We supply toys to a large retail chain that reopens its prices with us every year.
For its next range it wants a furry toy puppy that walks, wags its tail and plays music, for children from three years up.

1. Volume is 100,000 a year. The price ex works is to be USD 5.50 or less without cells. Bought parts should be types sold by several makers, so that we can ask for new prices each year.
2. A press on the head of 10 N or less starts the next bark or song. The puppy walks and wags while it plays. It holds at least 150 s of sound.
3. It walks on its legs over a smooth floor and covers one metre in 20 s or less. The tip of the tail sweeps at least 20 mm.
4. The fur is soft: long on the flanks, with the longest hairs at least 20 mm, and short on head, ears and legs. It can be wiped with a damp cloth, and no hair may come away in a child's hand.
5. It stands in our window carton, which is 185 mm long, 95 mm wide and 170 mm high inside. It weighs 400 g or less with cells.
6. It runs on 3 V from ordinary household cells, draws about 1.2 W while walking, and walks for three hours on a set.
7. It must pass EN 71-1. Eyes, nose, ears, paws and tail hold a pull of 90 N, and it survives falls from 850 mm. No gap beside the moving legs lets in a 5 mm finger. The cells can be reached only with a tool.
8. A child may lean on the crown with 50 N, push one paw with 40 N, or hold a leg while the puppy runs. Nothing may break.
9. The maker is a plastics moulder with a hand assembly line. It has no sewing room, so sewn work would be bought in.

---

Sizes are in millimetres: x forward from between the hips, y to the puppy's left, z up.

## What the child and the carton ask

A lean of 50 N on the crown acts in the middle plane, so each side's paws carry half: (50 + 3.9) / 2 = 27 N. The 40 N push on one paw is worse, and it sizes legs, pins and crankshaft. The 90 N pull sizes every fixing that a child can grip.

The carton is 95 wide. Hair takes about 10 a side, skin and shell 4, legs and links 6. That leaves 55 for motor, gears and cells.

## Choices that shape the body

| Choice | Option | At the brief's limits | Result |
|---|---|---|---|
| Drive | One motor for legs and tail | One gear train | Chosen |
| | A motor for each side | 2 x (25 can + 9.5 shaft) = 69 across end to end, in 55; a second motor to pay for | Out |
| Rear legs | Links from the front cranks | Run outside the frame | Chosen |
| | A second crankshaft at the rear hips | At z 38 it would pass through the cells | Out |
| Reduction | Three spur stages | 0.8 x 64 x 0.7 = 36 mN m | Chosen |
| | Worm, about 0.4 efficient | 0.8 x 64 x 0.4 = 20 mN m; 25 needed | Out |
| Cells | Two AA | About 1.5 Ah / 0.4 A = 3.7 h | Chosen |
| | Two AAA | About 0.7 Ah / 0.4 A = 1.7 h | Out |
| Fur | Hair and skin moulded in one | Wipes clean; the maker's own trade | Chosen |
| | Sewn plush | Bought in, closed by hand, soaks up water | Out |

The cells lie low, side by side, between the legs. The motor lies across the frame above their front end, and the gears step down from it to the crankshaft.

## Front paws that step, rear paws that swing

Each front leg hangs on a crank pin of throw 3. A slot in its top slides on a fixed post 11 above the crank's centre. With the pin to one side the leg leans 15.3 degrees, and the sole, 39 below the pin, stands 3 + 39 sin 15.3 = 13.3 off centre. So the sole travels 26.6 along and 6 up and down.

A link from the same pin moves a lever of 11 on the rear leg, whose sole swings 2 x 39 x 3/11 = 21. The two cranks stand half a turn apart, so the legs move in diagonal pairs.

The rear soles do not lift, and one of them always rubs forward. That is the price of a simple hinge there.

## Torque, and a leg held fast

At its lowest point the pin moves the sole 3 x (1 + 39/14) = 11.4 mm per radian. With friction of 0.4 at 400 g, pushing takes 3.9 x 0.4 x 11.4 = 18 mN m. Lifting the front takes about 2.3 N x 3 = 7 more. The crank needs 25 and gets 36.

Three stages of 10 to 40 teeth give 64 to 1, so 7,500 rpm becomes 117. Nylon meets acetal in every mesh, because unlike plastics run with less wear.

The output gear drives the crankshaft through sloping dogs under a spring. The spring presses with 0.79 N/mm x 7 = 5.5 N, and the dogs slip at about 40 to 65 mN m, depending on friction. A held leg then strips no teeth.

At dead centre the clutch cannot help. There a 40 N push along the floor levers about 40 x 50 / 11 = 182 N onto the crank pin and bends the 3.5 crankshaft at its bearing: 182 x 7.9 / 3.35 = 429 MPa. The steel must be hardened and tempered to class 8.8, which yields at 640.

## A tail without its own drive

An arm of 8.3 on the left rear leg pulls a wire rod, which rocks a tail lever of 9. The tail leans 14.6 degrees each way, and its tip, 47 above the axis, sweeps 24.

## Hair that stays on

The strands are 15 to 24 long, 1.6 by 1.9 thick, and one piece with a 2 mm skin. They lie in the joints of a cavity built of upright steel leaves, and stretch out as the cavity lifts. Head, ears and paws carry short bristles.

Each gripped piece has its own hold:

- **Ears:** an oval foot welded all over; 90 / 254 mm² = 0.35 MPa.
- **Eyes:** a 9 mm flange behind a 6.3 hole; 90 / 29 mm² = 3.1 MPa in shear.
- **Nose:** T-heads trapped between the halves of the head core.
- **Paws:** a lip in a groove, and a bond.
- **Tail:** moulded round a pierced blade.

## Pieces and processes

At 100,000 a year moulds pay for nearly everything. They ask for draft, even walls and halves that part in the middle plane.

| Pieces | Material | Process |
|---|---|---|
| Coat, head skin, ears, leg sleeves | TPE | Injection moulded, stripped off |
| Tail | TPE | Moulded over its lever |
| Trunk shells, head cores, chassis halves, legs, door, button, nose, eyes | ABS | Injection moulded |
| Crank discs, side links, motor pinion, second gear, clutch hub | Acetal | Injection moulded |
| First gear, output gear, tail lever | PA6 | Injection moulded |
| Crankshaft | Steel 23MnB4 | Headed, knurled, hardened and tempered, flats ground, zinc plated |
| Tail rod, two springs | Stainless 304 | Bent, coiled |
| Cell contacts | Phosphor bronze | Blanked, formed, nickel plated |
| Board | FR4 | Etched and soldered |

## Bought parts and wires

The motor is a 130-size can. The cells, slide switch, push switch, 27 mm speaker and most screws are also common types. The board's voice chip holds 170 s in a one-time memory.

Cell, motor, speaker and head leads end in four unlike plugs, so none can be swapped. The power switch is soldered to the board on the bench. A hook on the chassis keeps the cell leads off the tail rod, a fork keeps the switch leads off the link, and the head's pair runs through the hollow neck.

## From crankshaft to coat

1. Lay crankshaft, clutch, gears, motor, two contacts and door nut into the right chassis half; close it with the left half, which holds the third contact, and three screws.
2. Press on the second crank disc. The shaft's flat sets its angle.
3. Hang links and legs, with their sleeves on and the tail rod hooked into the left rear one, under washer-head screws.
4. Put tail, chassis and head between the trunk shells, plug in the leads and screw the shells together.
5. Test sound and gait, then stretch on coat and head skin by hand and weld on the ears.
6. Fit cells and door. One screw, captive in the door, opens it again.

## Check against the brief

- **Price:** not costed; quotes must be added up before release. One motor, moulded gears, moulded hair, and discs, links and sleeves that fit both sides serve it.
- **Several makers:** missed for the voice chip, whose stored sound ties it to one chip family. A second maker's chip must be approved, with the same sounds converted and its own board layout, so that the two can be priced against each other; that costs a second set-up.
- **Head press:** to be tested. Spring and switch take 2.9 + 1.6 = 4.5 N; the skin adds to that.
- **Sound:** met, 170 s against 150; the voice chip runs the motor while it plays.
- **Sewn work:** met, there is none.
- **Speed:** to be tested. The front soles give 2 x 26.6 x 1.95 = 104 mm/s without slip; with the rubbing rear soles I expect about 60 against 50.
- **Tail sweep:** missed with play. It is 24 without play, but the rod's loose hooks can take 0.7 of their 4.5 travel, and three joints of link and leg and the tail's own bearing, each 0.2 loose, another 3 x 0.2 x 8.3 / 11 + 0.2 = 0.7, which leaves 47 x 3.1 / 9 = 16. A tail lever of 7 gives 47 x 3.1 / 7 = 21; its slot in shells and coat must widen to suit, and the sweep and the tail's room over the coat are still to be tested.
- **Fur:** longest hairs met, 24 against 20; it wipes clean. Softness hangs on the TPE's grade, still to be chosen by feel. Hold of the hair to be tested. The belly is open, so the puppy cannot be rinsed.
- **Carton:** met, about 164 long, 83 wide and 152 high at the top of its stride, in 185 x 95 x 170.
- **Mass:** about 360 g estimated, to be weighed.
- **Supply:** two cells give 3 V, but the contacts as drawn only just touch them and must be formed further open. Their pressure, the 1.2 W and the three hours are to be tested.
- **90 N pulls:** to be tested. Welds, bonds and the tail's grip are the weak spots.
- **850 mm fall:** to be tested; flat onto one paw is the worst case.
- **Finger gap:** met as drawn in the leg slots, which are 4.85 wide. That leaves little for moulding tolerance, so the first toys are to be gauged, and rails 0.2 thicker with leg pads 0.2 thinner must bring the slots to 4.65. Missed above the front paws, where the gap to the belly opens to about 9 and closes to about 1 at each step, and above the rear ones, whose back edges open about 7 as they swing. A soft gaiter from every sleeve to the belly must close these gaps all through the stride, but only lean on the battery door, which reaches out over the rear paws and must still open; whether a finger can still press it in, and its drag on the crank's spare 11 mN m, are to be tested.
- **Cells behind a tool:** met as drawn, by the door's screw; the door must also stay shut in the falls.
- **Rest of EN 71-1:** to be tested, loudness above all.
- **50 N on the crown:** to be tested. The button lands on a shelf at 50 / 13.9 mm² = 3.6 MPa. Pressed on the muzzle, which overhangs the paws, the puppy tips.
- **40 N on a paw:** not shown. The shaft needs its hardening, and the crank disc's grip on it, only 4.3 long, must be worked out and deepened. Front leg and pin reach 31 and 33 MPa before notches, of about 40 and 65. A rear paw that is pushed backward loads its link with 40 x 39 / 11 = 142 N, and the link bows at about 25 N until the frame's wall backs it, so it must be stiffer. All these, and the frame's thin wall behind the rear post, are to be tested.
- **Held leg:** to be tested. With well-greased dogs the clutch may slip at little more than the motor's 36 mN m. With dry ones, at 65 against 70 stalled, the motor may stall first; the spring must be matched to both, and the stalled motor's heat tested.

I still have to put the gaiters, narrower leg slots, shorter tail lever, opened cell contacts, hardened shaft, deeper disc bores, stiffer links and second chip's board into the model that follows. All of them hold up its release.

design.py (build123d, millimetres) builds the pieces and their assembly, and ends with product, the parts list, where each made piece names the folder of its shop programs. Its other words: bodies: what moves as one, the first standing still; joins: how the copies of a body hold; joints: a tree, each at 0 in the pose drawn; holds_by: the pair that keeps a setting, or hand, or load; stops: copies that meet at the end of a range; loops: pins that close a linkage; couples: gears, screws, belts and cables; followers: pushed along until they touch; springs: their two ends; cables: drawn only; order: each copy with the way it comes from, and how far; show: about six seconds of the product at work; along: threaded on before the wire is fixed; carries: the load of its use; yearly: how many are made in a year; spec: the ratings, loads, sizes and flows of such a product; drives: what moves each axis; balances: it walks, flies, swims or balances. Part 1 of 3:

FILE: design.py
"""Walking toy puppy with music: a rubber fur skin over a screwed ABS body, with one motor for four legs and the tail."""
import bisect
import functools
import itertools
import math
import multiprocessing
import random

from build123d import *
from build123d.topology.shape_core import SkipClean

# x points forward, y to the dog's left, z up. Places in the side view are (x, z).
# Halves are built as the left one, from y = 0 outward; the right one is mirrored.

# ---- Skin
SKIN = 2.0
BELLY = 25
HEM, HEM_X, HEM_HALF, HEM_CORNER = 1.5, (-51.5, 47), 25.7, 12  # the coat turns in under the belly, round this opening
TRUNK_OUTLINE = [(-56, 40), (-55.5, 55), (-52, 68), (-45, 77.5), (-37, 83), (-25, 86.5), (-10, 88.5), (6, 87.5), (25, 82), (41, 72), (49, 57), (51.5, 40), (51, 22), (41, 5), (-4, -1), (-46, 5), (-55.5, 22)]
TRUNK_HALF = 31
HUMP_OUTLINE = [(-34, 84), (-31, 90), (-24, 92.5), (-17, 90.5), (-14, 84), (-17, 78), (-24, 76), (-31, 78)]
HUMP_HALF = 7
SKULL_OUTLINE = [(4.5, 100), (5, 118), (7, 130), (13, 139.5), (23, 143.5), (33, 140), (41, 132), (47, 123), (53, 110), (58, 92), (62, 76), (61.5, 66), (55, 61.5), (47, 58.5), (30, 56.5), (13, 63), (5.5, 80)]
SKULL_HALF = 21.5
MUZZLE_OUTLINE = [(35, 96), (39, 110), (48, 119), (59, 121), (70, 117), (79.5, 109), (85, 98), (86, 87), (82.5, 77), (73, 71.5), (59, 72), (46, 74), (38, 83)]
MUZZLE_HALF, CHIN = 26, 60
NECK_AT, NECK_TILT = (22, 0, 73), 26.5  # the slanted seat of the head on the trunk
NOSE_AT, NOSE_TILT = (82.5, 0, 96.5), 15
NOSE_OUTLINE = [(14.5, 0), (14.3, 2.5), (13, 6.5), (7, 11.8), (-2, 11.7), (-10, 7.8), (-15, 0)]  # (up, across) on the muzzle's flat
NOSE_HEIGHT, NOSE_WALL, NOSE_SUNK, NOSE_RIM = 9, 2, 0.3, 2.5
NOSTRIL, NOSTRIL_TURN = ((-7.5, 7.2, 6.6), (7, 3.6, 3)), (0, -24, -52)  # middle and half axes of the scoop, on the muzzle's flat
EYE_AT, EYE_D, EYE_HEIGHT, EYE_SUNK = (43, 124.5), 6.2, 2.6, 0.35
# z, back edge, front edge, y
EAR_ROWS = [(69, 20, 26, 29), (70, 16, 30, 29), (72, 13, 32.5, 29), (76.5, 9.5, 36, 28.9), (84, 7.5, 38.5, 28.7), (94, 8.5, 37.5, 28.3), (104, 10, 35, 27.6),
            (113, 11, 33, 26.9), (122, 11.5, 31, 26), (128, 11.5, 30, 24.8), (132, 12, 29.5, 22.4), (135, 12.5, 29, 17.8), (137, 14, 28, 11)]
EAR_THICK = 3
EAR_PEG_AT, EAR_PEG_D = (21, 129), 3
EAR_FOOT_AT, EAR_FOOT_SIZE, EAR_FOOT_THICK = (21, 132), (9.5, 8.5), 1.5  # an oval that reaches above and below the ear's root
PAW_OUTLINE = [(-10.3, 8), (-10, 17), (-9, 27), (-1, 31), (7, 27), (7, 19), (8.3, 14.5), (11.3, 11.3), (13.3, 6.8), (12, 1), (1.5, -3), (-9, 0.5)]  # z from the sole
PAW_HALF, SLEEVE_WALL, SLEEVE_TOP = 7.8, 1.5, 20
SOLE_R, SOLE_HEIGHT, SOLE_WIDTH, SOLE_PLATE, SOLE_INSET = 12, 3.4, 9, 1.2, 0.9
SLEEVE_LOW, SLEEVE_LIP = SOLE_HEIGHT + SOLE_PLATE, 1.8
PAW_RIBS = (SLEEVE_LOW + SLEEVE_WALL + 0.1, 9.8, 13.6, 17.4)
TAIL_PATH = [(-39.3, 79.8, 5.4), (-44.2, 85.8, 4.8), (-49.3, 92.5, 3.1), (-51.2, 100.5, 2.2), (-50.7, 108, 1.45), (-48.4, 114.6, 0.95)]  # x, z, radius, upright
TAIL_BASE, TAIL_SLOPE = (-41, 0, 82.4), 32

STRAND_D, STRAND_DEEP, STRAND_SIDES, STRAND_SUNK, STRAND_LENGTHS = 1.6, 1.9, 10, 3.5, (24, 22, 19, 15)
STRAND_DROOPS = [(66, (82, 68, 54)), (78, (68, 54, 44)), (84, (54, 44)), (180, (44, 34))]  # slope of the skin, and the sags: the first that leaves room
STRAND_LIFTS, STRAND_GAP = (42, 35, 49), 1.3  # degrees off the skin, likewise; the least steel between two strands
COMB_X, COMB_PITCH, COMB_HEADINGS, COMB_HUB = (-25, 20), 3, (122, 96, 4.6), 18  # swept back, near upright, and the step in the fans
STRAND_LOWEST, FRINGE, BACK_LINE, FUR_HALF, BIB_PARTING = 37, 20, 91, 40.5, 53
FUR_X, FUR_WIDEST, FUR_TAPER = (-72, 66.5), 42, 0.022  # over rump and bib the fur draws in above and below this height
TUFT, TUFT_PITCH, TUFT_LEAN = 5, 3, (-0.3, 0.7, 0)
SPRUE_AT, SPRUE_D = (-24, 0, 91.5), 1.7  # it is cut off as long as the tufts round it
BRISTLE_D, BRISTLE_FLANK, BRISTLE_BULGE, HAIR_GAP = 1.1, 0.8, 0.4, 0.8
HEAD_SEGMENTS = (20, 62, 108)  # where the mould's wedges for nape, muzzle and crown begin: x, x, z
HEAD_BRISTLE, HEAD_PITCH = 4.8, 2.6
CHEEK_BARE, CHEEK_LOW = 3.5, 100  # a smooth strip runs from the bridge of the nose down along the muzzle
EAR_BRISTLE, EAR_PITCH = 4.5, 2.3
PAW_BRISTLE, PAW_PITCH = 3.5, 2.1

# ---- Drive: three spur stages of 10 : 40 give 64 : 1, 117 rpm at the crank from 7,500
MODULE, PINION_TEETH, WHEEL_TEETH, SHIFT, BACKLASH = 0.5, 10, 40, 0.45, 0.14
PINION_TIP, WHEEL_TIP, TIP_ROOM = 6.3, 20.7, 0.2  # contact ratio 1.4, and 1.1 with all play taken up
FINE_PLAY = 0.1  # in the bearings that set the gears' centres
RATIO = WHEEL_TEETH / PINION_TEETH
CRANK, SECOND, FIRST, MOTOR = (31, 38), (23.5, 48), (13.5, 55.5), (1, 55.5)  # 12.5 apart
MOTOR_D, MOTOR_FLATS, MOTOR_LENGTH, MOTOR_FRONT, MOTOR_SHAFT = 20, 15, 25, 10.2, 2
MOTOR_BOSS, MOTOR_END, MOTOR_TAB = 1.6, 9.5, (3.2, 7.3)
CRADLE = (4.8, 8.2)  # the outer ribs and their tips, from the motor's axis
PINION_Y, PINION_CAP = (12, 16), 1
GEAR_FOOT, HUB_STAND = 0.15, 0.3  # both compound gears start here, and their hubs stand this far out of the wheels
FIRST_Y, SECOND_Y = (7.5, 12.4, 14.5), (0.8, 8, 10.5)  # pinion from, wheel from, wheel to
OUTPUT_Y = (2, 5)
GATE_CIRCLE, GATE_GROOVE = 10, (2.4, 0.4)  # the first gear's pin gates, and the width and depth of a groove in the wall that clears their marks
GEAR_HUB, PIN_D, PIN_Y = 3.8, 2, (-3, 17)
SHAFT_D, SHAFT_FLAT, SHAFT_LENGTH, SHAFT_CHAMFER, PRESS = 3.5, 0.5, 30.6, 0.3, 0.08
KNURL_D, KNURL_PITCH = 3.6, 0.3  # straight knurls under the discs and the clutch hub; drawn plain
SWELL = 0.08  # the hubs are moulded this much under size where they run, and grow as they are pressed on
CLUTCH_D, CLUTCH_FLANGE, CLUTCH_SLEEVE, CLUTCH_DOGS, DOG_HEIGHT, DOG_FLANK = 11, 2, 5.4, 6, 1, 30
SLEEVE_END = OUTPUT_Y[0] - DOG_HEIGHT - 0.8  # the clutch hub stops here, on the end of the shaft's flat
GUIDE_END = -8  # the hub's sleeve runs on to here, drafted inside and out, and keeps the spring centred on the right crank disc
DISC_D, DISC_Y, DISC_HUB, DISC_HUB_Y = 12.6, (14.2, 16.7), 7, 11
# wire, outside, active coils, free length, fitted length
CLUTCH_SPRING = (0.6, 6.8, 6, 20, OUTPUT_Y[0] + DISC_HUB_Y)

# ---- Legs: the front legs ride on the crank pins and slide on the hip posts; links swing the rear legs against them
# Legs, posts, pins and shaft bear a push of 40 N on a sole at dead centre, where the clutch cannot slip
THROW, LEVER = 3, 11
FRONT_HIP, REAR_HIP = (CRANK[0], CRANK[1] + LEVER), (-32, CRANK[1])
LEG_LENGTH, LEG_Y, LEG_THICK, SHANK, LEG_EYE, SLOT_EYE, PIN_EYE = 39, 20.5, 3, 7.4, 11, 13, 9.4
SHANK_PAD, PAD_TOP, SHANK_WAIST = 1.1, -5.5, -12  # a leg that is pushed sideways leans on the chassis' rail or the belly's rim
SHANK_RIBS = ((-3.3, -1), (1, 3.3))
RAIL_Y, RIM_Y, FRONT_SLOT, REAR_SLOT = 17.55, 22.4, (19.8, 42), (-42.4, -21.8)  # the legs' slots are too narrow for a 5 mm finger
PAW_OUT = 2.5  # the paws stand further out than the blades, so that door and cells pass between them
POST_D, POST_COLLAR, POST_END, PLAY = 6, 8, 22.2, 0.2
LINK_Y, LINK_THICK, LINK_WIDTH, LINK_EYE = 16.85, 2, 6, 9.2
FRONT_SWING = math.degrees(math.atan(THROW / LEVER))
REAR_SWING = math.degrees(math.asin(THROW / LEVER))
LINK_LENGTH = math.hypot(CRANK[0] - REAR_HIP[0], LEVER * math.cos(math.radians(REAR_SWING)))

# ---- Tail drive: a wire rod from the left rear leg rocks the tail
TAIL_AXIS, TAIL_ARM, LEG_ARM, ARM_THICK = 68, 9, 8.3, 1.6
ROCKER_X, ROCKER_THICK, ROCKER_STUB, BLADE_WIDTH = -41, 2.4, 3, 4.2
BLADE_KNEE, BLADE_RAKE, BLADE_REACH, BLADE_BELLY = 82.4, 39, 14, 6  # above the knee the blade follows the tail, and is wider
BLADE_HOLES = ((3.2, 2.6), (7.4, 2.3), (11, 1.7))  # how far along it, and across
BULKHEADS = ((-45.2, -43.7), (-37.5, -36.1))
ROD_D, ROD_HOLE, ROD_BEND, ROD_Y, ROD_X = 1.2, 1.5, 1.2, 17.5, -38.4
TAIL_LEAN = math.degrees(math.asin(LEG_ARM * THROW / LEVER / TAIL_ARM))

# ---- Chassis with the cell bay
CHASSIS_HALF, CHASSIS_WALL, CHASSIS_DRAFT = 16.5, 1.5, 0.6
DOOR_TOP, BAY_TOP = BELLY + 1.5, 41.7
BAY_X = (-44, 11.35)  # two AA cells (IEC LR6, 14.5 x 50.5) between leaf contacts
CHASSIS_OUTLINE = [(-45.5, BELLY), (BAY_X[0], BELLY), (BAY_X[0], DOOR_TOP), (22, DOOR_TOP), (22, BELLY), (36, BELLY), (43.8, 33), (43.8, 43), (31.5, 58.2), (18.5, 68.3), (-8.2, 68.3), (-8.2, 43.2), (-45.5, 43.2)]
GEAR_ROOM = [(12.7, 31.4), (20.6, 31.4), (23.6, 26.5), (35.4, 26.5), (42.3, 33.6), (42.3, 42.5), (30.4, 57.1), (18, 66.8), (-6.7, 66.8), (-6.7, 43.2), (12.7, 43.2)]
CHASSIS_LUGS = [((43.3, 29), 136), ((35.5, 57), 219), ((-30, 46.2), 270)]  # place, and the way to the wall
PEGS, PEG_D, PEG_LENGTH = [(-14, 33), (10, 63.5)], 4, 4
CELL_D, CELL_LENGTH, CELL_Y, CELL_Z = 14.3, 50.3, 7.4, 33.8
CONTACT_THICK, CONTACT_WIDTH, CONTACT_BEND, CONTACT_X = 0.25, 6, 0.5, (-44.79, 12.14)
# The minus contact hangs higher than the others, so that a tongue of each half can shut the other's contact in; the two can never meet
CONTACT_Z, MINUS_Z, WINDOW = 39.9, 41.3, (-0.55, 0.65)
# From the middle of the clip, (straight, then bend): down the wall and up again as a hairpin toward the cell, and toward the solder tab, which pinches the wall
CONTACT_LEAF, CONTACT_TAB = [(0.4, -90), (11.75, 90), (0.25, 90), (0.3, -7), (5.4, 52), (1.9, 0)], [(0.4, -94.5), (5.5, 0)]
NUT_AT, NUT_AF, NUT_THICK, WASHER_D, WASHER_THICK = (16.4, 28.6), 4, 1.6, 4.5, 0.5
TONGUE_WIDTH, TONGUE_THICK, TONGUE_REACH = 7, 1.25, 1.4
DOOR_RIBS, DOOR_RIB_X = ((-14, 2.8), (0, 4.4), (14, 2.8)), (-43, 9.3)  # y and height
LEAD_CLIP_X, LEAD_SLOT, SWITCH_CLIP = (-41.5, -40), 1.1, (-3, 49)

# ---- Trunk shells and head core
SHELL, DRAFT, PIN_DRAFT = 1.8, 1, 0.6
TRUNK_POSTS, HEAD_POSTS = [(42.5, 52), (-3, 75), (-46, 55)], [(27, 90), (64, 95), (22, 106)]
SCREW_D, SCREW_LENGTH, PILOT, BOSS_D, TUBE_D, SPIGOT, SCREW_SEAT = 2.2, 8, 1.85, 4.8, 7.2, 1.2, 3
LEG_SCREW_LENGTH, LEG_SCREW_HEAD = 5, 7.5
BELLY_OPENING = [(-47.6, 0), (-47.4, 5.7), (-45.9, 5.9), (-45.6, 16.8), (REAR_SLOT[0], 16.8), (REAR_SLOT[0] + 0.2, RIM_Y), (REAR_SLOT[1] - 0.2, RIM_Y), (REAR_SLOT[1], 16.8),
                 (FRONT_SLOT[0], 16.8), (FRONT_SLOT[0] + 0.2, RIM_Y), (FRONT_SLOT[1], RIM_Y), (FRONT_SLOT[1] + 0.4, 8.2), (46.2, 8), (46.5, 0)]  # (x, y)
NECK_SIZE, NECK_WALL, NECK_FLANGE, FLANGE_THICK = (10, 8), 1.6, 2, 1.45
PLINTH = dict(size=(20.5, 16), ahead=5.5)  # the head stands on the shells by it; the coat's wide neck opening lies round it
FLANGE_TOP = -SKIN - SHELL - 0.15
SPEAKER_AT, SPEAKER_D, SPEAKER_FACE, SPEAKER_RIM = (-22.3, 68), 27, 8.3, 2.4
SOUND_HOLE, SOUND_HOLES = 2.6, [(-22.3, 62), (-26.8, 62), (-17.8, 62), (-22.3, 66.5), (-22.3, 57.5)]
BOARD_AT, BOARD_SIZE, BOARD_CORNER, BOARD_Y, BOARD_HOLES = (-22.5, 65.3), (26, 24, 1.2), 3, 12, [(-9.5, -4), (9.5, 8)]
WIRE_D, PLUG_HEIGHT = 0.9, 8
POWER_AT, POWER_SIZE, POWER_TRAVEL, POWER_KNOB, POWER_PITCH, POWER_PIN = (0, 20.1, 27.9), (12.8, 6.8, 6.4), 2.2, 3.9, 4.7, 6.4  # slide switch SS12D10
# first pad, and the way and distance to the last
BOARD_PADS = {"cells": ((-2.4, -8.7), 180, 2), "motor": ((8.6, -1.6), 90, 4), "speaker": ((-3.9, -3.4), 0, 1.25), "head": ((-4, 8.7), 0, 2.5), "power": ((6.9, -9.6), 0, 3.6)}
BUTTON_X, BUTTON_TOP, BUTTON_D, BUTTON_STEM, BUTTON_COLLAR = 23, 141.4, 12, 3.4, 5.6
CAP_Z, SHELF_Z, SHELF_HALF, COLLAR_Z = 137.6, (128, 129.5), 4.8, 126.4
# The button lands on its shelf with the switch pressed in 1.5: 0.5 past where it makes, and 0.5 short of its end
BUTTON_TRAVEL, BUTTON_IDLE, TACT_TRAVEL, TACT_SIZE, TACT_KNOB, TACT_PIN = 1.8, 0.3, 2, (5.8, 5.8, 4.5), 3.5, 3
TACT_Z = COLLAR_Z - BUTTON_IDLE - TACT_KNOB - TACT_SIZE[2]
BUTTON_SPRING = (0.55, 7.2, 4, 11, CAP_Z - SHELF_Z[1])
KEY_WIDTH, KEY_NECK, KEY_THICK, KEY_EAR, KEY_HEAD = 6, 6.6, 1.5, 2, 2.8
EYE_HOLE, EYE_GRIP, EYE_FLANGE, EYE_WALL = 6.3, 4.2, 9, 1.5

SEAT = dict(align=(Align.CENTER, Align.CENTER, Align.MIN))
CUT, ALL = Mode.SUBTRACT, Mode.INTERSECT


def sin(degrees):
    return math.sin(math.radians(degrees))


def cos(degrees):
    return math.cos(math.radians(degrees))


def tan(degrees):
    return math.tan(math.radians(degrees))


NECK = Plane(NECK_AT, x_dir=(cos(NECK_TILT), 0, -sin(NECK_TILT)), z_dir=(sin(NECK_TILT), 0, cos(NECK_TILT)))
NOSE = Plane(NOSE_AT, x_dir=(-sin(NOSE_TILT), 0, cos(NOSE_TILT)), z_dir=(cos(NOSE_TILT), 0, sin(NOSE_TILT)))
TAIL_SEAT = Plane(TAIL_BASE, x_dir=(cos(TAIL_SLOPE), 0, sin(TAIL_SLOPE)), z_dir=(-sin(TAIL_SLOPE), 0, cos(TAIL_SLOPE)))


# ================================================================ Features that many pieces share
def rod(at, d, y0, y1, draft=0):
    """A round pin or hole along y at (x, z), d across at y0; it narrows toward y1 by the draft."""
    plane, length = Plane((at[0], y0, at[1]), x_dir=(0.6, 0, 0.8), z_dir=(0, y1 - y0, 0)), abs(y1 - y0)
    return Solid.make_cone(d / 2, d / 2 - length * tan(draft), length, plane) if draft else Solid.make_cylinder(d / 2, length, plane)


def slab(points, y0, y1, draft=0):
    """A side outline drawn out from y0 to y1; it narrows on the way by the draft."""
    with BuildPart() as part:
        face = Face(Wire.make_polygon([(x, y0, z) for x, z in points]))
        extrude(face if face.normal_at().Y * (y1 - y0) > 0 else -face, abs(y1 - y0), taper=draft)
    return part.part


def corners(x0, x1, z0, z1):
    return [(x0, z0), (x1, z0), (x1, z1), (x0, z1)]


def rib(x0, x1, z0, z1, y0, y1):
    """A rib that has these sizes at its free edge, y0, and thickens toward the wall at y1."""
    more = (y1 - y0) * tan(PIN_DRAFT)
    return slab(corners(x0 - more, x1 + more, z0 - more, z1 + more), y1, y0, PIN_DRAFT)


def beyond(plane, offset=0, draft=DRAFT):
    """All that lies past a plane which runs along y; on the left half the plane leans in by the draft."""
    leaning = Plane(plane.origin + plane.z_dir * offset, x_dir=plane.x_dir, z_dir=plane.z_dir * cos(draft) + Vector(0, sin(draft), 0))
    return Solid.make_box(300, 300, 150, Plane((-150, -150, 0))).moved(leaning.location)


def under(plane):
    return Plane(plane.origin, x_dir=plane.x_dir, z_dir=-plane.z_dir)


def level(z):
    return Plane.XY.offset(z)


def left_side():
    return Solid.make_box(400, 100, 400, Plane((-200, 0, -200)))


def both_sides(half):
    with SkipClean():
        return half.fuse(half.mirror(Plane.XZ))


class Form:
    """A plump body. Its side outline shrinks toward a centre as y runs out to half; plan and front say how full it is from above and from the front (2: an ellipse)."""

    def __init__(self, outline, centre, half, plan, front):
        self.curve = Edge.make_spline([Vector(x, 0, z) for x, z in outline], periodic=True)
        self.centre, self.half, self.plan, self.front = Vector(centre[0], 0, centre[1]), half, plan, front
        self.reach = sorted((math.atan2(p.Z, p.X), p.length) for p in self.outline(0, 360))

    @functools.cache
    def outline(self, inset, count):
        spots = [(self.curve.position_at(k / count), self.curve.tangent_at(k / count)) for k in range(count)]
        return [p - self.centre + Vector(t.Z, 0, -t.X) * inset for p, t in spots]

    def shrink(self, y):
        """The outline's scale in x and z at a share y of the half width, with draft from the middle plane."""
        return [(1 - y**n) ** (1 / n) * (1 - 0.025 * y) for n in (self.plan, self.front)]

    def section(self, latitude, inset, count):
        n = (self.plan + self.front) / 2
        y = sin(latitude) / (cos(latitude) ** n + sin(latitude) ** n) ** (1 / n)
        along, up = self.shrink(y)
        return [self.centre + Vector(p.X * along, y * (self.half - inset), p.Z * up) for p in self.outline(inset, count)]

    @functools.cache
    def solid(self, inset=0):
        """The left half, lofted through its sections, inset all round."""
        sections = [self.section(latitude, inset, 36) for latitude in range(0, 85, 6)]
        return Solid.make_loft([Wire([Edge.make_spline(s, periodic=True, parameters=list(range(37)))]) for s in sections])

    def holds(self, p, margin=0):
        y = abs(p.Y) / (self.half + margin)
        if y >= 1:
            return False
        along, up = self.shrink(y)
        x, z = (p.X - self.centre.X) / along, (p.Z - self.centre.Z) / up
        k = min(bisect.bisect(self.reach, (math.atan2(z, x), 0)), len(self.reach) - 1)
        return math.hypot(x, z) < self.reach[k][1] + margin

    @functools.cache
    def spots(self, step=0.7):
        """Points with their normals, close together all over the left half."""
        count, levels = round(self.curve.length / step), round(self.curve.length / 4 / step)
        rings = [self.section(89 * k / levels, 0, count) for k in range(levels + 1)]
        return [(p, (ring[k - 1] - ring[(k + 1) % count]).cross(below[k] - above[k]).normalized()) for below, ring, above in zip(rings, rings[1:], rings[2:]) for k, p in enumerate(ring)]


TRUNK = Form(TRUNK_OUTLINE, (-3, 40), TRUNK_HALF, 4.5, 2.7)
HUMP = Form(HUMP_OUTLINE, (-24, 84), HUMP_HALF, 2, 2)
SKULL = Form(SKULL_OUTLINE, (27, 96), SKULL_HALF, 2.3, 3)
MUZZLE = Form(MUZZLE_OUTLINE, (61, 95), MUZZLE_HALF, 2.3, 2.2)
PAW = Form(PAW_OUTLINE, (-0.5, 12), PAW_HALF, 2.4, 6)
NOSE_DOME = Form([(y, up) for up, y in NOSE_OUTLINE] + [(-y, up) for up, y in NOSE_OUTLINE[-2:0:-1]], (0, 1), NOSE_HEIGHT, 2.1, 2.1)


@functools.cache
def trunk_body(inset, floor):
    return TRUNK.solid(inset) - beyond(NECK, -inset) - beyond(under(level(floor)), draft=2.2)


@functools.cache
def head_body(inset, floor, draft=DRAFT):
    return (SKULL.solid(inset) + MUZZLE.solid(inset)) - beyond(under(NECK), -floor, draft) - beyond(NOSE, -inset)


@functools.cache
def eye_seat():
    """The left eye's seat, sunk a little into the skin."""
    p, n = min(SKULL.spots(), key=lambda s: math.dist((s[0].X, s[0].Z), EYE_AT))
    return Plane(p - n * EYE_SUNK, x_dir=Vector(0, 0, 1).cross(n), z_dir=n)


def neck_oval(more, low, high, size=NECK_SIZE, ahead=0):
    """The left half of the neck's oval, made larger by more, between two heights over the neck's seat."""
    with BuildPart() as oval:
        with BuildSketch(NECK.offset(low)):
            with Locations((ahead, 0)):
                Ellipse(size[0] + more, size[1] + more)
        extrude(amount=high - low)
        add(left_side(), mode=ALL)
    return oval.part


def hem_opening(low):
    """The left half of the coat's opening under the belly."""
    with BuildPart() as opening:
        with BuildSketch(level(low)):
            with Locations((sum(HEM_X) / 2, 0)):
                RectangleRounded(HEM_X[1] - HEM_X[0], 2 * HEM_HALF, HEM_CORNER)
        extrude(amount=BELLY + 2 - low)
        add(left_side(), mode=ALL)
    return opening.part


def nose_opening():
    """The left half of the skin's opening that is buttoned over the nose, a rim's width inside the nose's outline."""
    with BuildPart() as opening:
        with BuildSketch(NOSE.offset(-SKIN - 1)):
            with BuildLine():
                Spline([(p.Z + NOSE_DOME.centre.Z, p.X) for p in NOSE_DOME.outline(NOSE_RIM, 24)], periodic=True)
            make_face()
        extrude(amount=SKIN + 2, dir=NOSE.z_dir)
        add(left_side(), mode=ALL)
    return opening.part


def nose_slot(depth):
    """The left half of the opening that the nose's keys pass."""
    ends = [NOSE.from_local_coords((up * (KEY_WIDTH / 2 + 0.22), 0, out)) for up, out in ((-1, -depth), (1, -depth), (1, 1), (-1, 1))]
    return slab([(p.X, p.Z) for p in ends], 0, KEY_NECK / 2 + 0.05, 2.5)


def tail_slot():
    return slab(corners(ROCKER_X - 1.9, ROCKER_X + 1.9, TAIL_AXIS + 2, 90), 0, 6.2, 2.5)


# ================================================================ Fur
class Crowd:
    """Points that keep a distance from one another."""

    def __init__(self, distance):
        self.distance, self.cells = distance, {}

    def cell(self, p):
        return tuple(math.floor(v / self.distance) for v in p)

    def near(self, p):
        p = tuple(p)
        around = itertools.product(*(range(k - 1, k + 2) for k in self.cell(p)))
        return any(math.dist(p, q) < self.distance for key in around for q in self.cells.get(key, ()))

    def add(self, points):
        for p in points:
            self.cells.setdefault(self.cell(p), []).append(tuple(p))


def in_rows(spots, height):
    return sorted(spots, key=lambda s: (round(s[0].Z / height), s[0].X))


def flanked_section():
    """Round toward +x, where it shows; its two straight flanks lie along the mould's draw."""
    half, front = BRISTLE_D / 2, (BRISTLE_FLANK + BRISTLE_BULGE) / 2
    with BuildSketch() as section:
        with BuildLine():
            Polyline((BRISTLE_FLANK - front, half), (-front, half), (-front, -half), (BRISTLE_FLANK - front, -half))
            ThreePointArc((BRISTLE_FLANK - front, -half), (front, 0), (BRISTLE_FLANK - front, half))
        make_face()
    return section.sketch


@functools.cache
def bristle(length, d, flanked):
    """Along z, with its root sunk into the skin."""
    sunk = 0.9
    with BuildPart() as part:
        with BuildSketch(level(-sunk)):
            if flanked:
                add(flanked_section())
            else:
                Circle(d / 2)
        extrude(amount=length + sunk)
    return part.part.solid()


def bristles(spots, length, pitch, free, draw=lambda p: Vector(0, 1, 0), d=BRISTLE_D, flanked=False):
    """Bristles a pitch apart, wherever free(point) lets them stand; those within 15 degrees of the mould's draw lie along it."""
    roots, stems, hair = Crowd(pitch), Crowd(d + HAIR_GAP), []
    for p, n in spots:
        if not roots.near(p):
            pull = draw(p + n * length / 2)
            lean = n - pull * n.dot(pull)
            share = max(1.35 * (1 - sin(15) / lean.length), 0)
            way = (n - lean * (1 - share)).normalized()
            line = [p + way * (length * k / 8) for k in range(9)]
            if all(map(free, line)) and not any(map(stems.near, line)):
                roots.add([p])
                stems.add(line)
                hair.append(bristle(length, d, flanked and share > 0).moved(Plane(p, x_dir=way.cross(pull.cross(n)), z_dir=way).location))
    return hair


def ear_row(z):
    """Back edge, front edge and y of the ear at a height."""
    z = min(max(z, EAR_ROWS[0][0]), EAR_ROWS[-1][0])
    k = min(bisect.bisect([row[0] for row in EAR_ROWS], z), len(EAR_ROWS) - 1)
    a, b = EAR_ROWS[k - 1], EAR_ROWS[k]
    return [u + (v - u) * (z - a[0]) / (b[0] - a[0]) for u, v in zip(a[1:], b[1:])]


def on_ear_foot(p, margin):
    return math.hypot((p.X - EAR_FOOT_AT[0]) / (EAR_FOOT_SIZE[0] + margin), (p.Z - EAR_FOOT_AT[1]) / (EAR_FOOT_SIZE[1] + margin)) < 1


def at_ear(p, margin):
    """In the room that the ear, its foot and its bristles take."""
    back, front, y = ear_row(p.Z)
    inner, outer = (y - EAR_THICK / 2 - margin, y + EAR_THICK + EAR_BRISTLE + margin) if p.Z < 127 else (y - 9 if p.Z < 136 else 11, 40)
    return on_ear_foot(p, margin) or p.Z > EAR_ROWS[0][0] - 1.5 * margin and back - margin < p.X < front + margin and inner < p.Y < outer


@functools.cache
def strand_spots(droop, length):
    """Along an arc that leaves the skin along x and sags by the droop angle."""
    radius = length / math.radians(droop)
    return [Vector(radius * sin(droop * k / 30), 0, radius * (cos(droop * k / 30) - 1)) for k in range(1, 31)]


@functools.cache
def strand(droop, length):
    """Its root is cut aslant, to end in the middle of the skin."""
    bow, sunk, step = Axis((0, 0, -length / math.radians(droop)), (0, 1, 0)), droop * STRAND_SUNK / length, 360 / STRAND_SIDES
    with BuildPart() as part:
        with BuildSketch(Pos(bow.position) * Rot(Y=-sunk) * Pos(-bow.position) * Plane.YZ.location):
            Polygon(*((STRAND_D / 2 * sin(step * k) / cos(step / 2), -STRAND_DEEP / 2 * cos(step * k)) for k in range(STRAND_SIDES)), align=None)
        revolve(axis=bow, revolution_arc=sunk + droop)
        split(bisect_by=Plane((0, 0, 0), z_dir=(sin(STRAND_LIFTS[0]), 0, cos(STRAND_LIFTS[0]))).offset(-SKIN / 2))
    return part.part.solid()


def over_neck(p):
    return (p - NECK.origin).dot(NECK.z_dir) + p.Y * tan(DRAFT)


def at_hub(p):
    """Round the middle of a fan, where the mould's leaves would be too thin, and a solid hub takes their place."""
    return any(math.hypot(p.X - x, p.Y) < COMB_HUB for x in COMB_X)


def strand_is_free(p):
    """Strands keep within the fur's outline."""
    drawn_in = FUR_TAPER * (p.Z - FUR_WIDEST) ** 2 * (0.6 if p.Z > FUR_WIDEST else 0.9)
    return p.Y < FUR_HALF and FUR_X[0] + drawn_in < p.X < FUR_X[1] - drawn_in and FRINGE < p.Z < BACK_LINE - max(0, -0.1 * (p.X + 8), -0.5 * (p.X + 30)) and coat_is_free(p)


def coat_is_free(p):
    """Clear of the middle seam, hump, head, ears, tail, legs and sound holes."""
    at_legs = p.Z < BELLY + 1.5 and p.Y < 35.8 and -56 < p.X < 53
    at_tail = p.Y < 11 and -56 < p.X < -34 and TAIL_SEAT.to_local_coords(p).Z > -3.4
    at_head = over_neck(p) > -1.2 and (SKULL.holds(p, HEAD_BRISTLE + 1.4 if p.Z > 68 else 1.5) or MUZZLE.holds(p, HEAD_BRISTLE + 1.6))
    at_holes = any(math.dist((p.X, p.Z), at) < SOUND_HOLE for at in SOUND_HOLES) and TRUNK.holds(p, 1.6)
    return p.Y > 1.2 and not (at_legs or at_tail or at_head or at_holes or at_ear(p, 1.6) or HUMP.holds(p, 1.4))


def comb():
    """Upright planes that start at the spine, as (x there, heading), from nose to tail: a fan over the bib, a row swept back over the flank, a fan over the rump."""
    (back, front), swept, upright, step = COMB_X, *COMB_HEADINGS
    count = round((front - back) / COMB_PITCH)
    planes = [(front, upright - step * k) for k in range(int(upright / step), 0, -1)]
    planes += [(back + COMB_PITCH * k, swept + (upright - swept) * (k / count) ** 2) for k in range(count, -1, -1)]
    return planes + [(back, swept + step * k) for k in range(1, int((180 - swept) / step) + 1)]


def combed_spots():
    """Roots for strands, with their headings: each strand lies in one of the comb's planes, which are the joints of the mould's leaves."""
    nape = [NECK.from_local_coords((-x / 2, y / 2, -y / 2 * tan(DRAFT))) for x in range(0, 72) for y in range(1, 48)]
    spots = [(p, n) for p, n in TRUNK.spots() if p.Z > STRAND_LOWEST + (4 if p.X < -44 else 0) and over_neck(p) < -(4.5 if p.X > 40 else 1.5)]
    spots = [(p, n) for p, n in spots + [(p, NECK.z_dir) for p in nape if TRUNK.holds(p, -0.8)] if not at_hub(p)]
    for x, angle in comb():
        heading, side = Vector(cos(angle), sin(angle), 0), Vector(-sin(angle), cos(angle), 0)
        for p, n in spots:
            if abs(off := p.Y * cos(angle) - (p.X - x) * sin(angle)) < 0.3 and abs(angle - BIB_PARTING) > COMB_HEADINGS[2] / 2:
                yield p - side * off, n, heading


@functools.cache
def strands():
    """Strands hang down and a little backward from back, flanks and rump, and forward from the bib; each row lies over the one below. Short tufts stand on the back."""
    chance, stems, hair = random.Random(1), Crowd(STRAND_D + STRAND_GAP), []
    for p, n, heading in sorted(combed_spots(), key=lambda s: s[0].Z + chance.uniform(0, 2.5)):
        if stems.near(p) or not strand_is_free(p):
            continue
        slope = math.degrees(math.atan2(heading.dot(n), n.Z))
        droops = next(angles for steepest, angles in STRAND_DROOPS if slope < steepest)
        for length, droop, lift in itertools.product((chance.choice(STRAND_LENGTHS[:2]), *STRAND_LENGTHS[2:]), droops, STRAND_LIFTS):
            rise = lift + (6 if p.X > 42 else 0) - min(slope, 88) + chance.uniform(-2, 2)
            way = heading * cos(rise) + Vector(0, 0, sin(rise))
            place = Plane(p, x_dir=way, z_dir=Vector(0, 0, 1) - way * way.Z)
            arc, placed = strand_spots(droop, length), lambda c: p + way * c.X + place.z_dir * c.Z
            if way.dot(n) <= 0.52 or any(stems.near(q) or not strand_is_free(q) for q in map(placed, arc[::-1])):
                continue
            line = [placed(c) for c in arc]
            if not any(TRUNK.holds(q, 1.7) and over_neck(q) < 1.7 for q in line[7:]):
                stems.add([p, *line])
                hair.append(strand(droop, length).moved(place.location))
                break
    back = in_rows([(p, (n + Vector(TUFT_LEAN)).normalized()) for p, n in TRUNK.spots() if p.Z > 75 and over_neck(p) < -1.2], 1)
    hair += bristles(back, TUFT, TUFT_PITCH, lambda p: coat_is_free(p) and not stems.near(p), lambda p: Vector(0, 0, 1), STRAND_D)
    crest = [(p, n) for p, n in HUMP.spots() if n.Z > 0.85 and p.Y > 2.5]
    return hair + bristles(crest, TUFT, TUFT_PITCH, lambda p: True, lambda p: Vector(0, 0, 1), STRAND_D)


def head_draw(p):
    """The way in which the head mould's segment at p leaves: a side half, or the slide at the nape, the muzzle or the crown."""
    back, front, top = HEAD_SEGMENTS
    return Vector(max((p.Y, (0, 1, 0)), (back - p.X, (-1, 0, 0)), (p.X - front, (1, 0, 0)), (p.Z - top, (0, 0, 1)))[1])


def head_is_free(p):
    """Eyes, the nose's rim, chin and throat stay smooth, and nothing grows into the ears."""
    at_eye = (p - eye_seat().origin).length < EYE_D / 2 + 2.2 or (p.Y > eye_seat().origin.Y and math.dist((p.X, p.Z), EYE_AT) < EYE_D / 2 + 2)
    return p.Y > 1 and over_neck(p) > 2.5 and not (at_eye or at_ear(p, 1))


@functools.cache
def head_bristles():
    clear_of = lambda form, p, n: not form.holds(p, 1.2) and not form.holds(p + n * HEAD_BRISTLE, 1)
    muzzle = [(p, n) for p, n in MUZZLE.spots() if clear_of(SKULL, p, n) and (p - NOSE.origin).dot(NOSE.z_dir) < -2]
    skull = [(p, n) for p, n in SKULL.spots() if clear_of(MUZZLE, p, n) and p.Z > (70.5 if p.X > 42 else 73)]
    skull = [(p, n) for p, n in skull if p.Z < CHEEK_LOW or not MUZZLE.holds(p, CHEEK_BARE)]
    return bristles(muzzle + in_rows(skull, 1), HEAD_BRISTLE, HEAD_PITCH, head_is_free, head_draw, flanked=True)


def furred(body, hair):
    with SkipClean():
        return body.fuse(Compound(hair))


# ================================================================ Skin pieces
def sound_holes(y0):
    return [rod(at, SOUND_HOLE, TRUNK_HALF + 1, y0, 0.5) for at in SOUND_HOLES]


@functools.cache
def coat_outside():
    with BuildPart() as part:
        add(trunk_body(0, BELLY - HEM))
        add(HUMP.solid())
        add(Solid.make_cylinder(SPRUE_D / 2, TUFT + 1, Plane(SPRUE_AT), angle=180))
    return part.part


@functools.cache
def coat_inside():
    with BuildPart() as part:
        add(trunk_body(SKIN, BELLY))
        add(hem_opening(BELLY - HEM - 1))
        add(HUMP.solid(SKIN))
        add(neck_oval(0.3, -SKIN - 1, 1, **PLINTH))
        add(tail_slot())
    return part.part


def make_coat():
    with BuildPart() as half:
        add(coat_outside())
        add(coat_inside(), mode=CUT)
        add(sound_holes(18), mode=CUT)
    return both_sides(furred(half.part, strands()))


def ear_peg(play=0):
    return rod(EAR_PEG_AT, EAR_PEG_D + play, 19, 12)


@functools.cache
def head_skin_outside():
    with BuildPart() as part:
        add(head_body(0, 0, -DRAFT))
        add(beyond(under(level(CHIN)), draft=0), mode=CUT)
    return part.part


@functools.cache
def head_skin_inside():
    with BuildPart() as part:
        add(head_body(SKIN, -1, -DRAFT))
        add(nose_opening())
        add(ear_peg(0.1))
        with Locations(eye_seat()):
            Cylinder(EYE_D / 2, 6)
    return part.part


def make_head_skin():
    with BuildPart() as half:
        add(head_skin_outside())
        add(head_skin_inside(), mode=CUT)
    return both_sides(furred(half.part, head_bristles()))


@functools.cache
def ear_flap():
    with BuildPart() as flap:
        for k, (z, back, front, y) in enumerate(EAR_ROWS):
            a, b = EAR_ROWS[max(k - 1, 0)], EAR_ROWS[min(k + 1, len(EAR_ROWS) - 1)]
            half = EAR_THICK / 2 * math.hypot(1, (b[3] - a[3]) / (b[0] - a[0])) * (1 if k else 0.6)
            with BuildSketch(level(z)):
                with BuildLine():
                    ring = [((back + front + (front - back) * cos(t)) / 2, y + math.copysign(half * abs(sin(t)) ** 0.5, sin(t))) for t in range(0, 360, 15)]
                    add(Edge.make_spline([Vector(p) for p in ring], periodic=True, parameters=list(range(25))))
                make_face()
        loft()
    return flap.part


def ear_bristles():
    """They lie back and down more and more toward the lobe, and stand upright on the foot's upper rim."""
    face = ear_flap().faces().sort_by(SortBy.AREA)[-1]
    spots = [(face.position_at(u / 120, v / 150), face.normal_at(u / 120, v / 150)) for v in range(1, 150) for u in range(1, 60)]
    spots = [(p, n) for p, n in spots if ear_row(p.Z)[0] + 1.5 < p.X < ear_row(p.Z)[1] - 2 and 71 < p.Z < 136.4 and not SKULL.holds(p, EAR_FOOT_THICK + 1.2)]
    spots = [(p, (n - Vector(0.8, 0, 0.35) * max((112 - p.Z) / 40, 0)).normalized()) for p, n in spots]
    foot = [(p + n * EAR_FOOT_THICK, n) for p, n in SKULL.spots()]
    spots += [(p, n) for p, n in foot if p.Z > 138 and on_ear_foot(p, -1)]
    return bristles(spots, EAR_BRISTLE, EAR_PITCH, lambda p: p.Z > EAR_ROWS[0][0] + 0.6)


@functools.cache
def make_left_ear():
    """Bristled outside, with a smooth rim. A peg sets its foot on the head skin, to which all of the foot is welded, so that a pull does not start at the weld's edge."""
    with BuildPart() as ear:
        with BuildSketch(Plane.XZ):
            with Locations(EAR_FOOT_AT):
                Ellipse(*EAR_FOOT_SIZE)
        extrude(amount=-SKULL_HALF - SKIN)
        add(SKULL.solid(-EAR_FOOT_THICK), mode=ALL)
        add(ear_flap())
        add(SKULL.solid(), mode=CUT)
        add(ear_peg() - SKULL.solid(SKIN - 0.2))
    return furred(ear.part, ear_bristles())


def make_right_ear():
    return mirror(make_left_ear(), Plane.XZ)


@functools.cache
def sleeve_outside():
    return PAW.solid() - beyond(level(SLEEVE_TOP), draft=0) - beyond(under(level(SLEEVE_LOW)), draft=0)


@functools.cache
def sleeve_inside():
    """The wall turns in at the bottom, as a lip."""
    return (PAW.solid(SLEEVE_WALL) - beyond(under(level(SLEEVE_LOW + SLEEVE_WALL)), draft=0)) + PAW.solid(SLEEVE_WALL + SLEEVE_LIP)


@functools.cache
def paw_bristles():
    spots = in_rows([(p, n) for p, n in PAW.spots(0.4) if SLEEVE_LOW + 0.9 < p.Z < SLEEVE_TOP - 0.9], 0.5)
    return bristles(spots, PAW_BRISTLE, PAW_PITCH, lambda p: p.Y > 0.9 and SOLE_HEIGHT + 0.13 * abs(p.X) < p.Z < SLEEVE_TOP - 0.6)


def make_leg_sleeve():
    """Its lip snaps in between the sole's plate and the paw's lowest rib; it is bonded to plate and ribs with primed cyanoacrylate, over 440 mm2."""
    with BuildPart() as half:
        add(sleeve_outside())
        add(sleeve_inside(), mode=CUT)
    return both_sides(furred(half.part, paw_bristles()))


@functools.cache
def tail_outside():
    """About the tail's axis, upright."""
    path = Edge.make_spline([Vector(x, 0, z) for x, z, _ in TAIL_PATH])
    with BuildPart() as tail:
        for x, z, r in TAIL_PATH:
            with BuildSketch(Plane((x, 0, z), x_dir=(0, 1, 0), z_dir=path.tangent_at(Vector(x, 0, z)))):
                Circle(r)
        loft()
        with Locations((TAIL_PATH[-1][0], 0, TAIL_PATH[-1][1])):
            Sphere(TAIL_PATH[-1][2] + 0.06)
        add(beyond(under(TAIL_SEAT), draft=0), mode=CUT)
    return tail.part.translate((-ROCKER_X, 0, -TAIL_AXIS))


def make_tail():
    """Moulded over the rocker's blade and through its three holes."""
    with BuildPart() as tail:
        add(tail_outside())
        add(make_tail_rocker(), mode=CUT)
    return tail.part


def nose_dome(inset=0):
    """On the muzzle's flat: x up, z outward."""
    return NOSE_DOME.solid(inset).transform_shape(Plane((0, 0, 0), x_dir=(0, 1, 0), z_dir=(1, 0, 0)).reverse_transform)


NOSE_GRIP = SKIN - NOSE_SUNK + SHELL + 0.1


@functools.cache
def nose_keys():
    """Two ribs that end in T-heads; the head core's halves close round their necks."""
    neck, head, shoulder, tip = KEY_NECK / 2, KEY_NECK / 2 + KEY_EAR, NOSE_SUNK - SKIN + 0.1, -NOSE_GRIP - KEY_HEAD
    with BuildPart() as keys:
        with BuildSketch(Plane.YZ):
            Polygon((0, tip), (head - 0.1, tip), (head, -NOSE_GRIP), (neck, -NOSE_GRIP), (neck, shoulder), (head, shoulder), (head + 0.2, NOSE_HEIGHT), (0, NOSE_HEIGHT), align=None)
            mirror(about=Plane.YZ)
        extrude(amount=KEY_WIDTH, both=True)
        with BuildSketch(level(NOSE_HEIGHT)):
            with GridLocations(KEY_WIDTH - KEY_THICK, 0, 2, 1):
                Rectangle(KEY_THICK + 0.2, 3 * KEY_NECK)
        extrude(amount=tip - NOSE_HEIGHT, taper=PIN_DRAFT, mode=ALL)
    return keys.part


def nostrils(more=0):
    middle, size = NOSTRIL
    scoop = Solid.make_sphere(1).scale(tuple(half + more for half in size)).moved(Location(middle, NOSTRIL_TURN, Extrinsic.XYZ))
    return [scoop, scoop.mirror(Plane.XZ)]


def nose_outside():
    return (nose_dome() - nostrils()) + (nose_keys() - beyond(level(0), draft=0))


def nose_inside():
    return nose_dome(NOSE_WALL) - nostrils(NOSE_WALL - 0.5) - nose_keys()


def make_nose():
    with BuildPart() as nose:
        add(nose_outside())
        add(nose_inside(), mode=CUT)
    return nose.part


def make_eye():
    """A domed thimble that goes through the head core from inside; its flange, cemented behind the wall, takes a pull."""
    r, bore, back = EYE_D / 2, EYE_D / 2 - EYE_WALL, -EYE_GRIP - EYE_WALL
    with BuildPart() as eye:
        with BuildSketch(Plane.XZ):
            with BuildLine():
                RadiusArc((0, EYE_HEIGHT), (r - 0.04, 0.1), r + 0.02)
                Polyline((r - 0.04, 0.1), (r, -EYE_GRIP), (EYE_FLANGE / 2 - 0.03, -EYE_GRIP), (EYE_FLANGE / 2, back), (bore, back), (bore - 0.1, 0.6), (0, 0.9), (0, EYE_HEIGHT))
            make_face()
        revolve(axis=Axis.Z)
    return eye.part


# ================================================================ Shells
# A screw post: the left half has the boss, whose spigot centres in the right half's tube; the screw goes in from the right.
def post_body(at, left, top):
    return rod(at, BOSS_D if left else TUBE_D, 0, top, -DRAFT)


def spigot(at):
    return rod(at, BOSS_D, 0, -SPIGOT, 4)


def post_holes_from_inside(at, left):
    """The pilot, or the spigot's seat and the screw's clearance hole."""
    if left:
        return [rod(at, PILOT, -SPIGOT, SCREW_LENGTH - SCREW_SEAT + 1.5, PIN_DRAFT)]
    return [rod(at, BOSS_D + 0.12, 0, SPIGOT, 2), rod(at, SCREW_D + 0.3, SPIGOT, SCREW_SEAT)]


def post_hole_from_outside(at, left, top):
    """The boss is cored out; the tube takes the screw's head and the driver."""
    return rod(at, 2.4, SCREW_LENGTH - SCREW_SEAT + 2.8, top, -DRAFT) if left else rod(at, BOSS_D, SCREW_SEAT, top, -DRAFT)


def board_point(x, y):
    return BOARD_AT[0] + x, BOARD_AT[1] + y


@functools.cache
def trunk_outside(left):
    with BuildPart() as part:
        add(trunk_body(SKIN, BELLY))
        add([post_hole_from_outside(at, left, TRUNK_HALF) for at in TRUNK_POSTS], mode=CUT)
        if left:
            add([spigot(at) for at in TRUNK_POSTS])
    return part.part

@functools.cache
def trunk_inside(left):
    with BuildPart() as room:
        add(trunk_body(SKIN + SHELL, BELLY + SHELL))
        add([post_body(at, left, TRUNK_HALF) for at in TRUNK_POSTS], mode=CUT)
        for at in PEGS:  # sockets for the chassis
            add(rod(at, PEG_D + 2.7, CHASSIS_HALF + 0.1, TRUNK_HALF, -DRAFT) - rod(at, PEG_D + 0.15, CHASSIS_HALF, TRUNK_HALF, PIN_DRAFT), mode=CUT)
            add(rod(at, PEG_D + 1.1, CHASSIS_HALF, CHASSIS_HALF + 0.6, 45))
        for x0, x1 in BULKHEADS:  # bearings of the tail rocker
            add(rib(x0, x1, TAIL_AXIS - 5, 90, 0, 24), mode=CUT)
        if left:
            for hole in BOARD_HOLES:
                add(rod(board_point(*hole), BOSS_D, BOARD_Y, TRUNK_HALF, -DRAFT) - rod(board_point(*hole), PILOT, BOARD_Y, BOARD_Y + SCREW_LENGTH + 0.5, PIN_DRAFT), mode=CUT)
            (x, y, z), (length, width, height) = POWER_AT, POWER_SIZE  # pocket of the power switch, with slots for its knob and pins; hot melt holds it until the chassis shuts it in
            add(rib(x - length / 2 - 1.6, x + length / 2 + 1.6, BELLY, z + height + 1.6, CHASSIS_HALF + 0.4, TRUNK_HALF), mode=CUT)
            add(slab(corners(x - length / 2 - 0.2, x + length / 2 + 0.2, z - 0.1, z + height + 0.2), CHASSIS_HALF, y + width / 2 + 0.15, PIN_DRAFT))
            add(slab(corners(x - length / 2 + 0.9, x + length / 2 - 0.9, z + 0.2, z + height - 0.3), y, y + width / 2 + 2.6, PIN_DRAFT))
            add(slab(corners(x - (POWER_KNOB + POWER_TRAVEL) / 2 - 0.5, x + (POWER_KNOB + POWER_TRAVEL) / 2 + 0.5, BELLY - 1, z + 1), CHASSIS_HALF, y + POWER_KNOB / 2 + 0.4, 2.5))
            add(slab(corners(x - POWER_PITCH - 1, x + POWER_PITCH + 1, z + height - 1, z + height + 3), CHASSIS_HALF, y + 1, PIN_DRAFT))
            x, z = SWITCH_CLIP  # a fork that keeps the switch's leads off the side link
            add([rib(x + side - 0.65, x + side + 0.65, z - 0.8, z + 0.8, RIM_Y - 1, TRUNK_HALF) for side in (-LEAD_SLOT / 2 - 0.7, LEAD_SLOT / 2 + 0.7)], mode=CUT)
        else:  # the speaker's seat, open toward the motor
            seat = rod(SPEAKER_AT, SPEAKER_D + 2.8, SPEAKER_FACE - 2, TRUNK_HALF, -DRAFT) - rod(SPEAKER_AT, SPEAKER_D + 0.15, SPEAKER_FACE, 0, -DRAFT) - rod(SPEAKER_AT, SPEAKER_D - 1.6, SPEAKER_FACE, TRUNK_HALF, DRAFT)
            add(seat - slab(corners(-11.5, 0, 56, 70.5), 0, CHASSIS_HALF + 0.8, DRAFT), mode=CUT)
            add([rod(at, SOUND_HOLE, 15, TRUNK_HALF, PIN_DRAFT) for at in SOUND_HOLES])
        with BuildSketch(level(BELLY - 1)):
            Polygon(*BELLY_OPENING, align=None)
        extrude(amount=SHELL + 2.2, dir=(0, 0, 1))
        with Locations(Plane((BULKHEADS[0][0] - 0.6, 0, TAIL_AXIS), z_dir=(1, 0, 0))):
            Cylinder(ROCKER_STUB / 2 + 0.1, BULKHEADS[1][1] - BULKHEADS[0][0] + 1, **SEAT)
        add(neck_oval(0.15, -SKIN - SHELL - 1, 0))
        add(tail_slot())
        add(left_side(), mode=ALL)
        add([hole for at in TRUNK_POSTS for hole in post_holes_from_inside(at, left)])
    return room.part


def half_shell(outside, inside, left):
    with BuildPart() as half:
        add(outside(left))
        add(inside(left), mode=CUT)
        if not left:
            mirror(about=Plane.XZ, mode=Mode.REPLACE)
    return half.part


def make_left_trunk_shell():
    return half_shell(trunk_outside, trunk_inside, True)


def make_right_trunk_shell():
    return half_shell(trunk_outside, trunk_inside, False)


def eye_hole():
    return Solid.make_cylinder(EYE_HOLE / 2, 7, eye_seat().offset(-EYE_GRIP - 0.5))


def eye_pad():
    """A flat seat for the eye's flange, drawn out along y into the wall."""
    return Solid.extrude(Face(Wire.make_circle(EYE_FLANGE / 2 + 0.6, eye_seat().offset(-EYE_GRIP))), (0, SKULL_HALF, 0))


@functools.cache
def head_core_outside(left):
    with BuildPart() as part:
        add(head_body(SKIN, 0.05))
        add(neck_oval(0, -SKIN - 1, 1, **PLINTH) - beyond(under(NECK), SKIN - 0.05))
        add(neck_oval(0, FLANGE_TOP - 0.6, -1))
        add(neck_oval(NECK_FLANGE, -8, 0) - beyond(NECK, FLANGE_TOP) - beyond(under(NECK), FLANGE_THICK - FLANGE_TOP, PIN_DRAFT))
        add([post_hole_from_outside(at, left, MUZZLE_HALF) for at in HEAD_POSTS], mode=CUT)
        if left:
            add([spigot(at) for at in HEAD_POSTS])
    return part.part


@functools.cache
def head_core_inside(left):
    half, top = TACT_SIZE[0] / 2 + 0.1, TACT_Z + TACT_SIZE[2] + 0.1
    with BuildPart() as room:
        add(head_body(SKIN + SHELL, SHELL))
        add(neck_oval(-SHELL, -SKIN, SHELL + 1, **PLINTH) - beyond(under(NECK), SKIN - SHELL - 0.05))
        add(eye_pad(), mode=CUT)
        add([post_body(at, left, MUZZLE_HALF) for at in HEAD_POSTS], mode=CUT)
        add(rib(BUTTON_X - SHELF_HALF, BUTTON_X + SHELF_HALF, *SHELF_Z, 0, SKULL_HALF), mode=CUT)  # guides and stops the button, and seats its spring
        add(rib(BUTTON_X - SHELF_HALF, BUTTON_X + SHELF_HALF, TACT_Z - 1.4, top + 1.1, 0, SKULL_HALF), mode=CUT)  # holds the head switch
        for x in (BUTTON_X - SHELF_HALF, BUTTON_X + SHELF_HALF - 1.3):  # webs, which make one box of shelf and holder
            add(rib(x, x + 1.3, top + 0.5, SHELF_Z[0] + 0.5, 0, SKULL_HALF), mode=CUT)
        add(slab(corners(BUTTON_X - half, BUTTON_X + half, TACT_Z, top), 0, half))
        add(slab(corners(BUTTON_X - half + 0.5, BUTTON_X + half - 0.5, TACT_Z, top), half, 14.5, PIN_DRAFT))
        add(slab(corners(BUTTON_X - 2.8, BUTTON_X + 2.8, TACT_Z - 2, TACT_Z + 1), 0, 1.2))
        for d, z0, z1 in ((BUTTON_COLLAR + 0.6, top - 1, SHELF_Z[0] - 0.4), (BUTTON_STEM + 0.3, SHELF_Z[0] - 1, SHELF_Z[1] + 1), (BUTTON_D + 0.5, CAP_Z - BUTTON_TRAVEL - 0.5, BUTTON_TOP + 2)):
            with Locations((BUTTON_X, 0, z0)):
                Cylinder(d / 2 - (0.9 if z0 < top else 0), z1 - z0, **SEAT)
        add(neck_oval(-NECK_WALL, -8, SHELL + 1))
        add(nose_slot(SKIN + SHELL + 1))
        add(left_side(), mode=ALL)
        add([hole for at in HEAD_POSTS for hole in post_holes_from_inside(at, left)])
    return room.part


def head_core(left):
    with BuildPart() as half:
        add(head_core_outside(left))
        add([head_core_inside(left), eye_hole()], mode=CUT)
        if not left:
            mirror(about=Plane.XZ, mode=Mode.REPLACE)
    return half.part


def make_left_head_core():
    return head_core(True)


def make_right_head_core():
    return head_core(False)


def make_head_button():
    """A domed cap under the crown; the lower collar stops it under the shelf and presses the switch, the upper one lands on the shelf and takes a hard push."""
    cap, stem, collar = BUTTON_D / 2, BUTTON_STEM / 2, BUTTON_COLLAR / 2
    top, low, shelf, stop = (z - COLLAR_Z for z in (BUTTON_TOP, CAP_Z, SHELF_Z[0], SHELF_Z[1] + BUTTON_TRAVEL))
    with BuildPart() as button:
        with BuildSketch(Plane.XZ):
            with BuildLine():
                Polyline((0, top), (0, 0), (collar, 0.03), (collar, shelf - 0.05), (stem, shelf), (stem, stop), (collar, stop + 0.03), (collar, stop + 1.8), (stem, stop + 2.2), (stem, low - 0.05), (cap, low + 0.05), (cap, top - 2))
                RadiusArc((0, top), (cap, top - 2), 10.2)
            make_face()
        revolve(axis=Axis.Z)
    return button.part


def contact_heights(left):
    """Of this half's rear contact, and of the other half's."""
    return (CONTACT_Z, MINUS_Z) if left else (MINUS_Z, CONTACT_Z)


def contact_window(x, z):
    return slab(corners(x - 1.7, x + 1.7, z + WINDOW[0], z + WINDOW[1]), 0, CELL_Y + CONTACT_WIDTH / 2 + 0.2, CHASSIS_DRAFT)


def cell_bay():
    return slab(corners(*BAY_X, DOOR_TOP - 1.4, BAY_TOP), 0, CHASSIS_HALF - CHASSIS_WALL, CHASSIS_DRAFT)
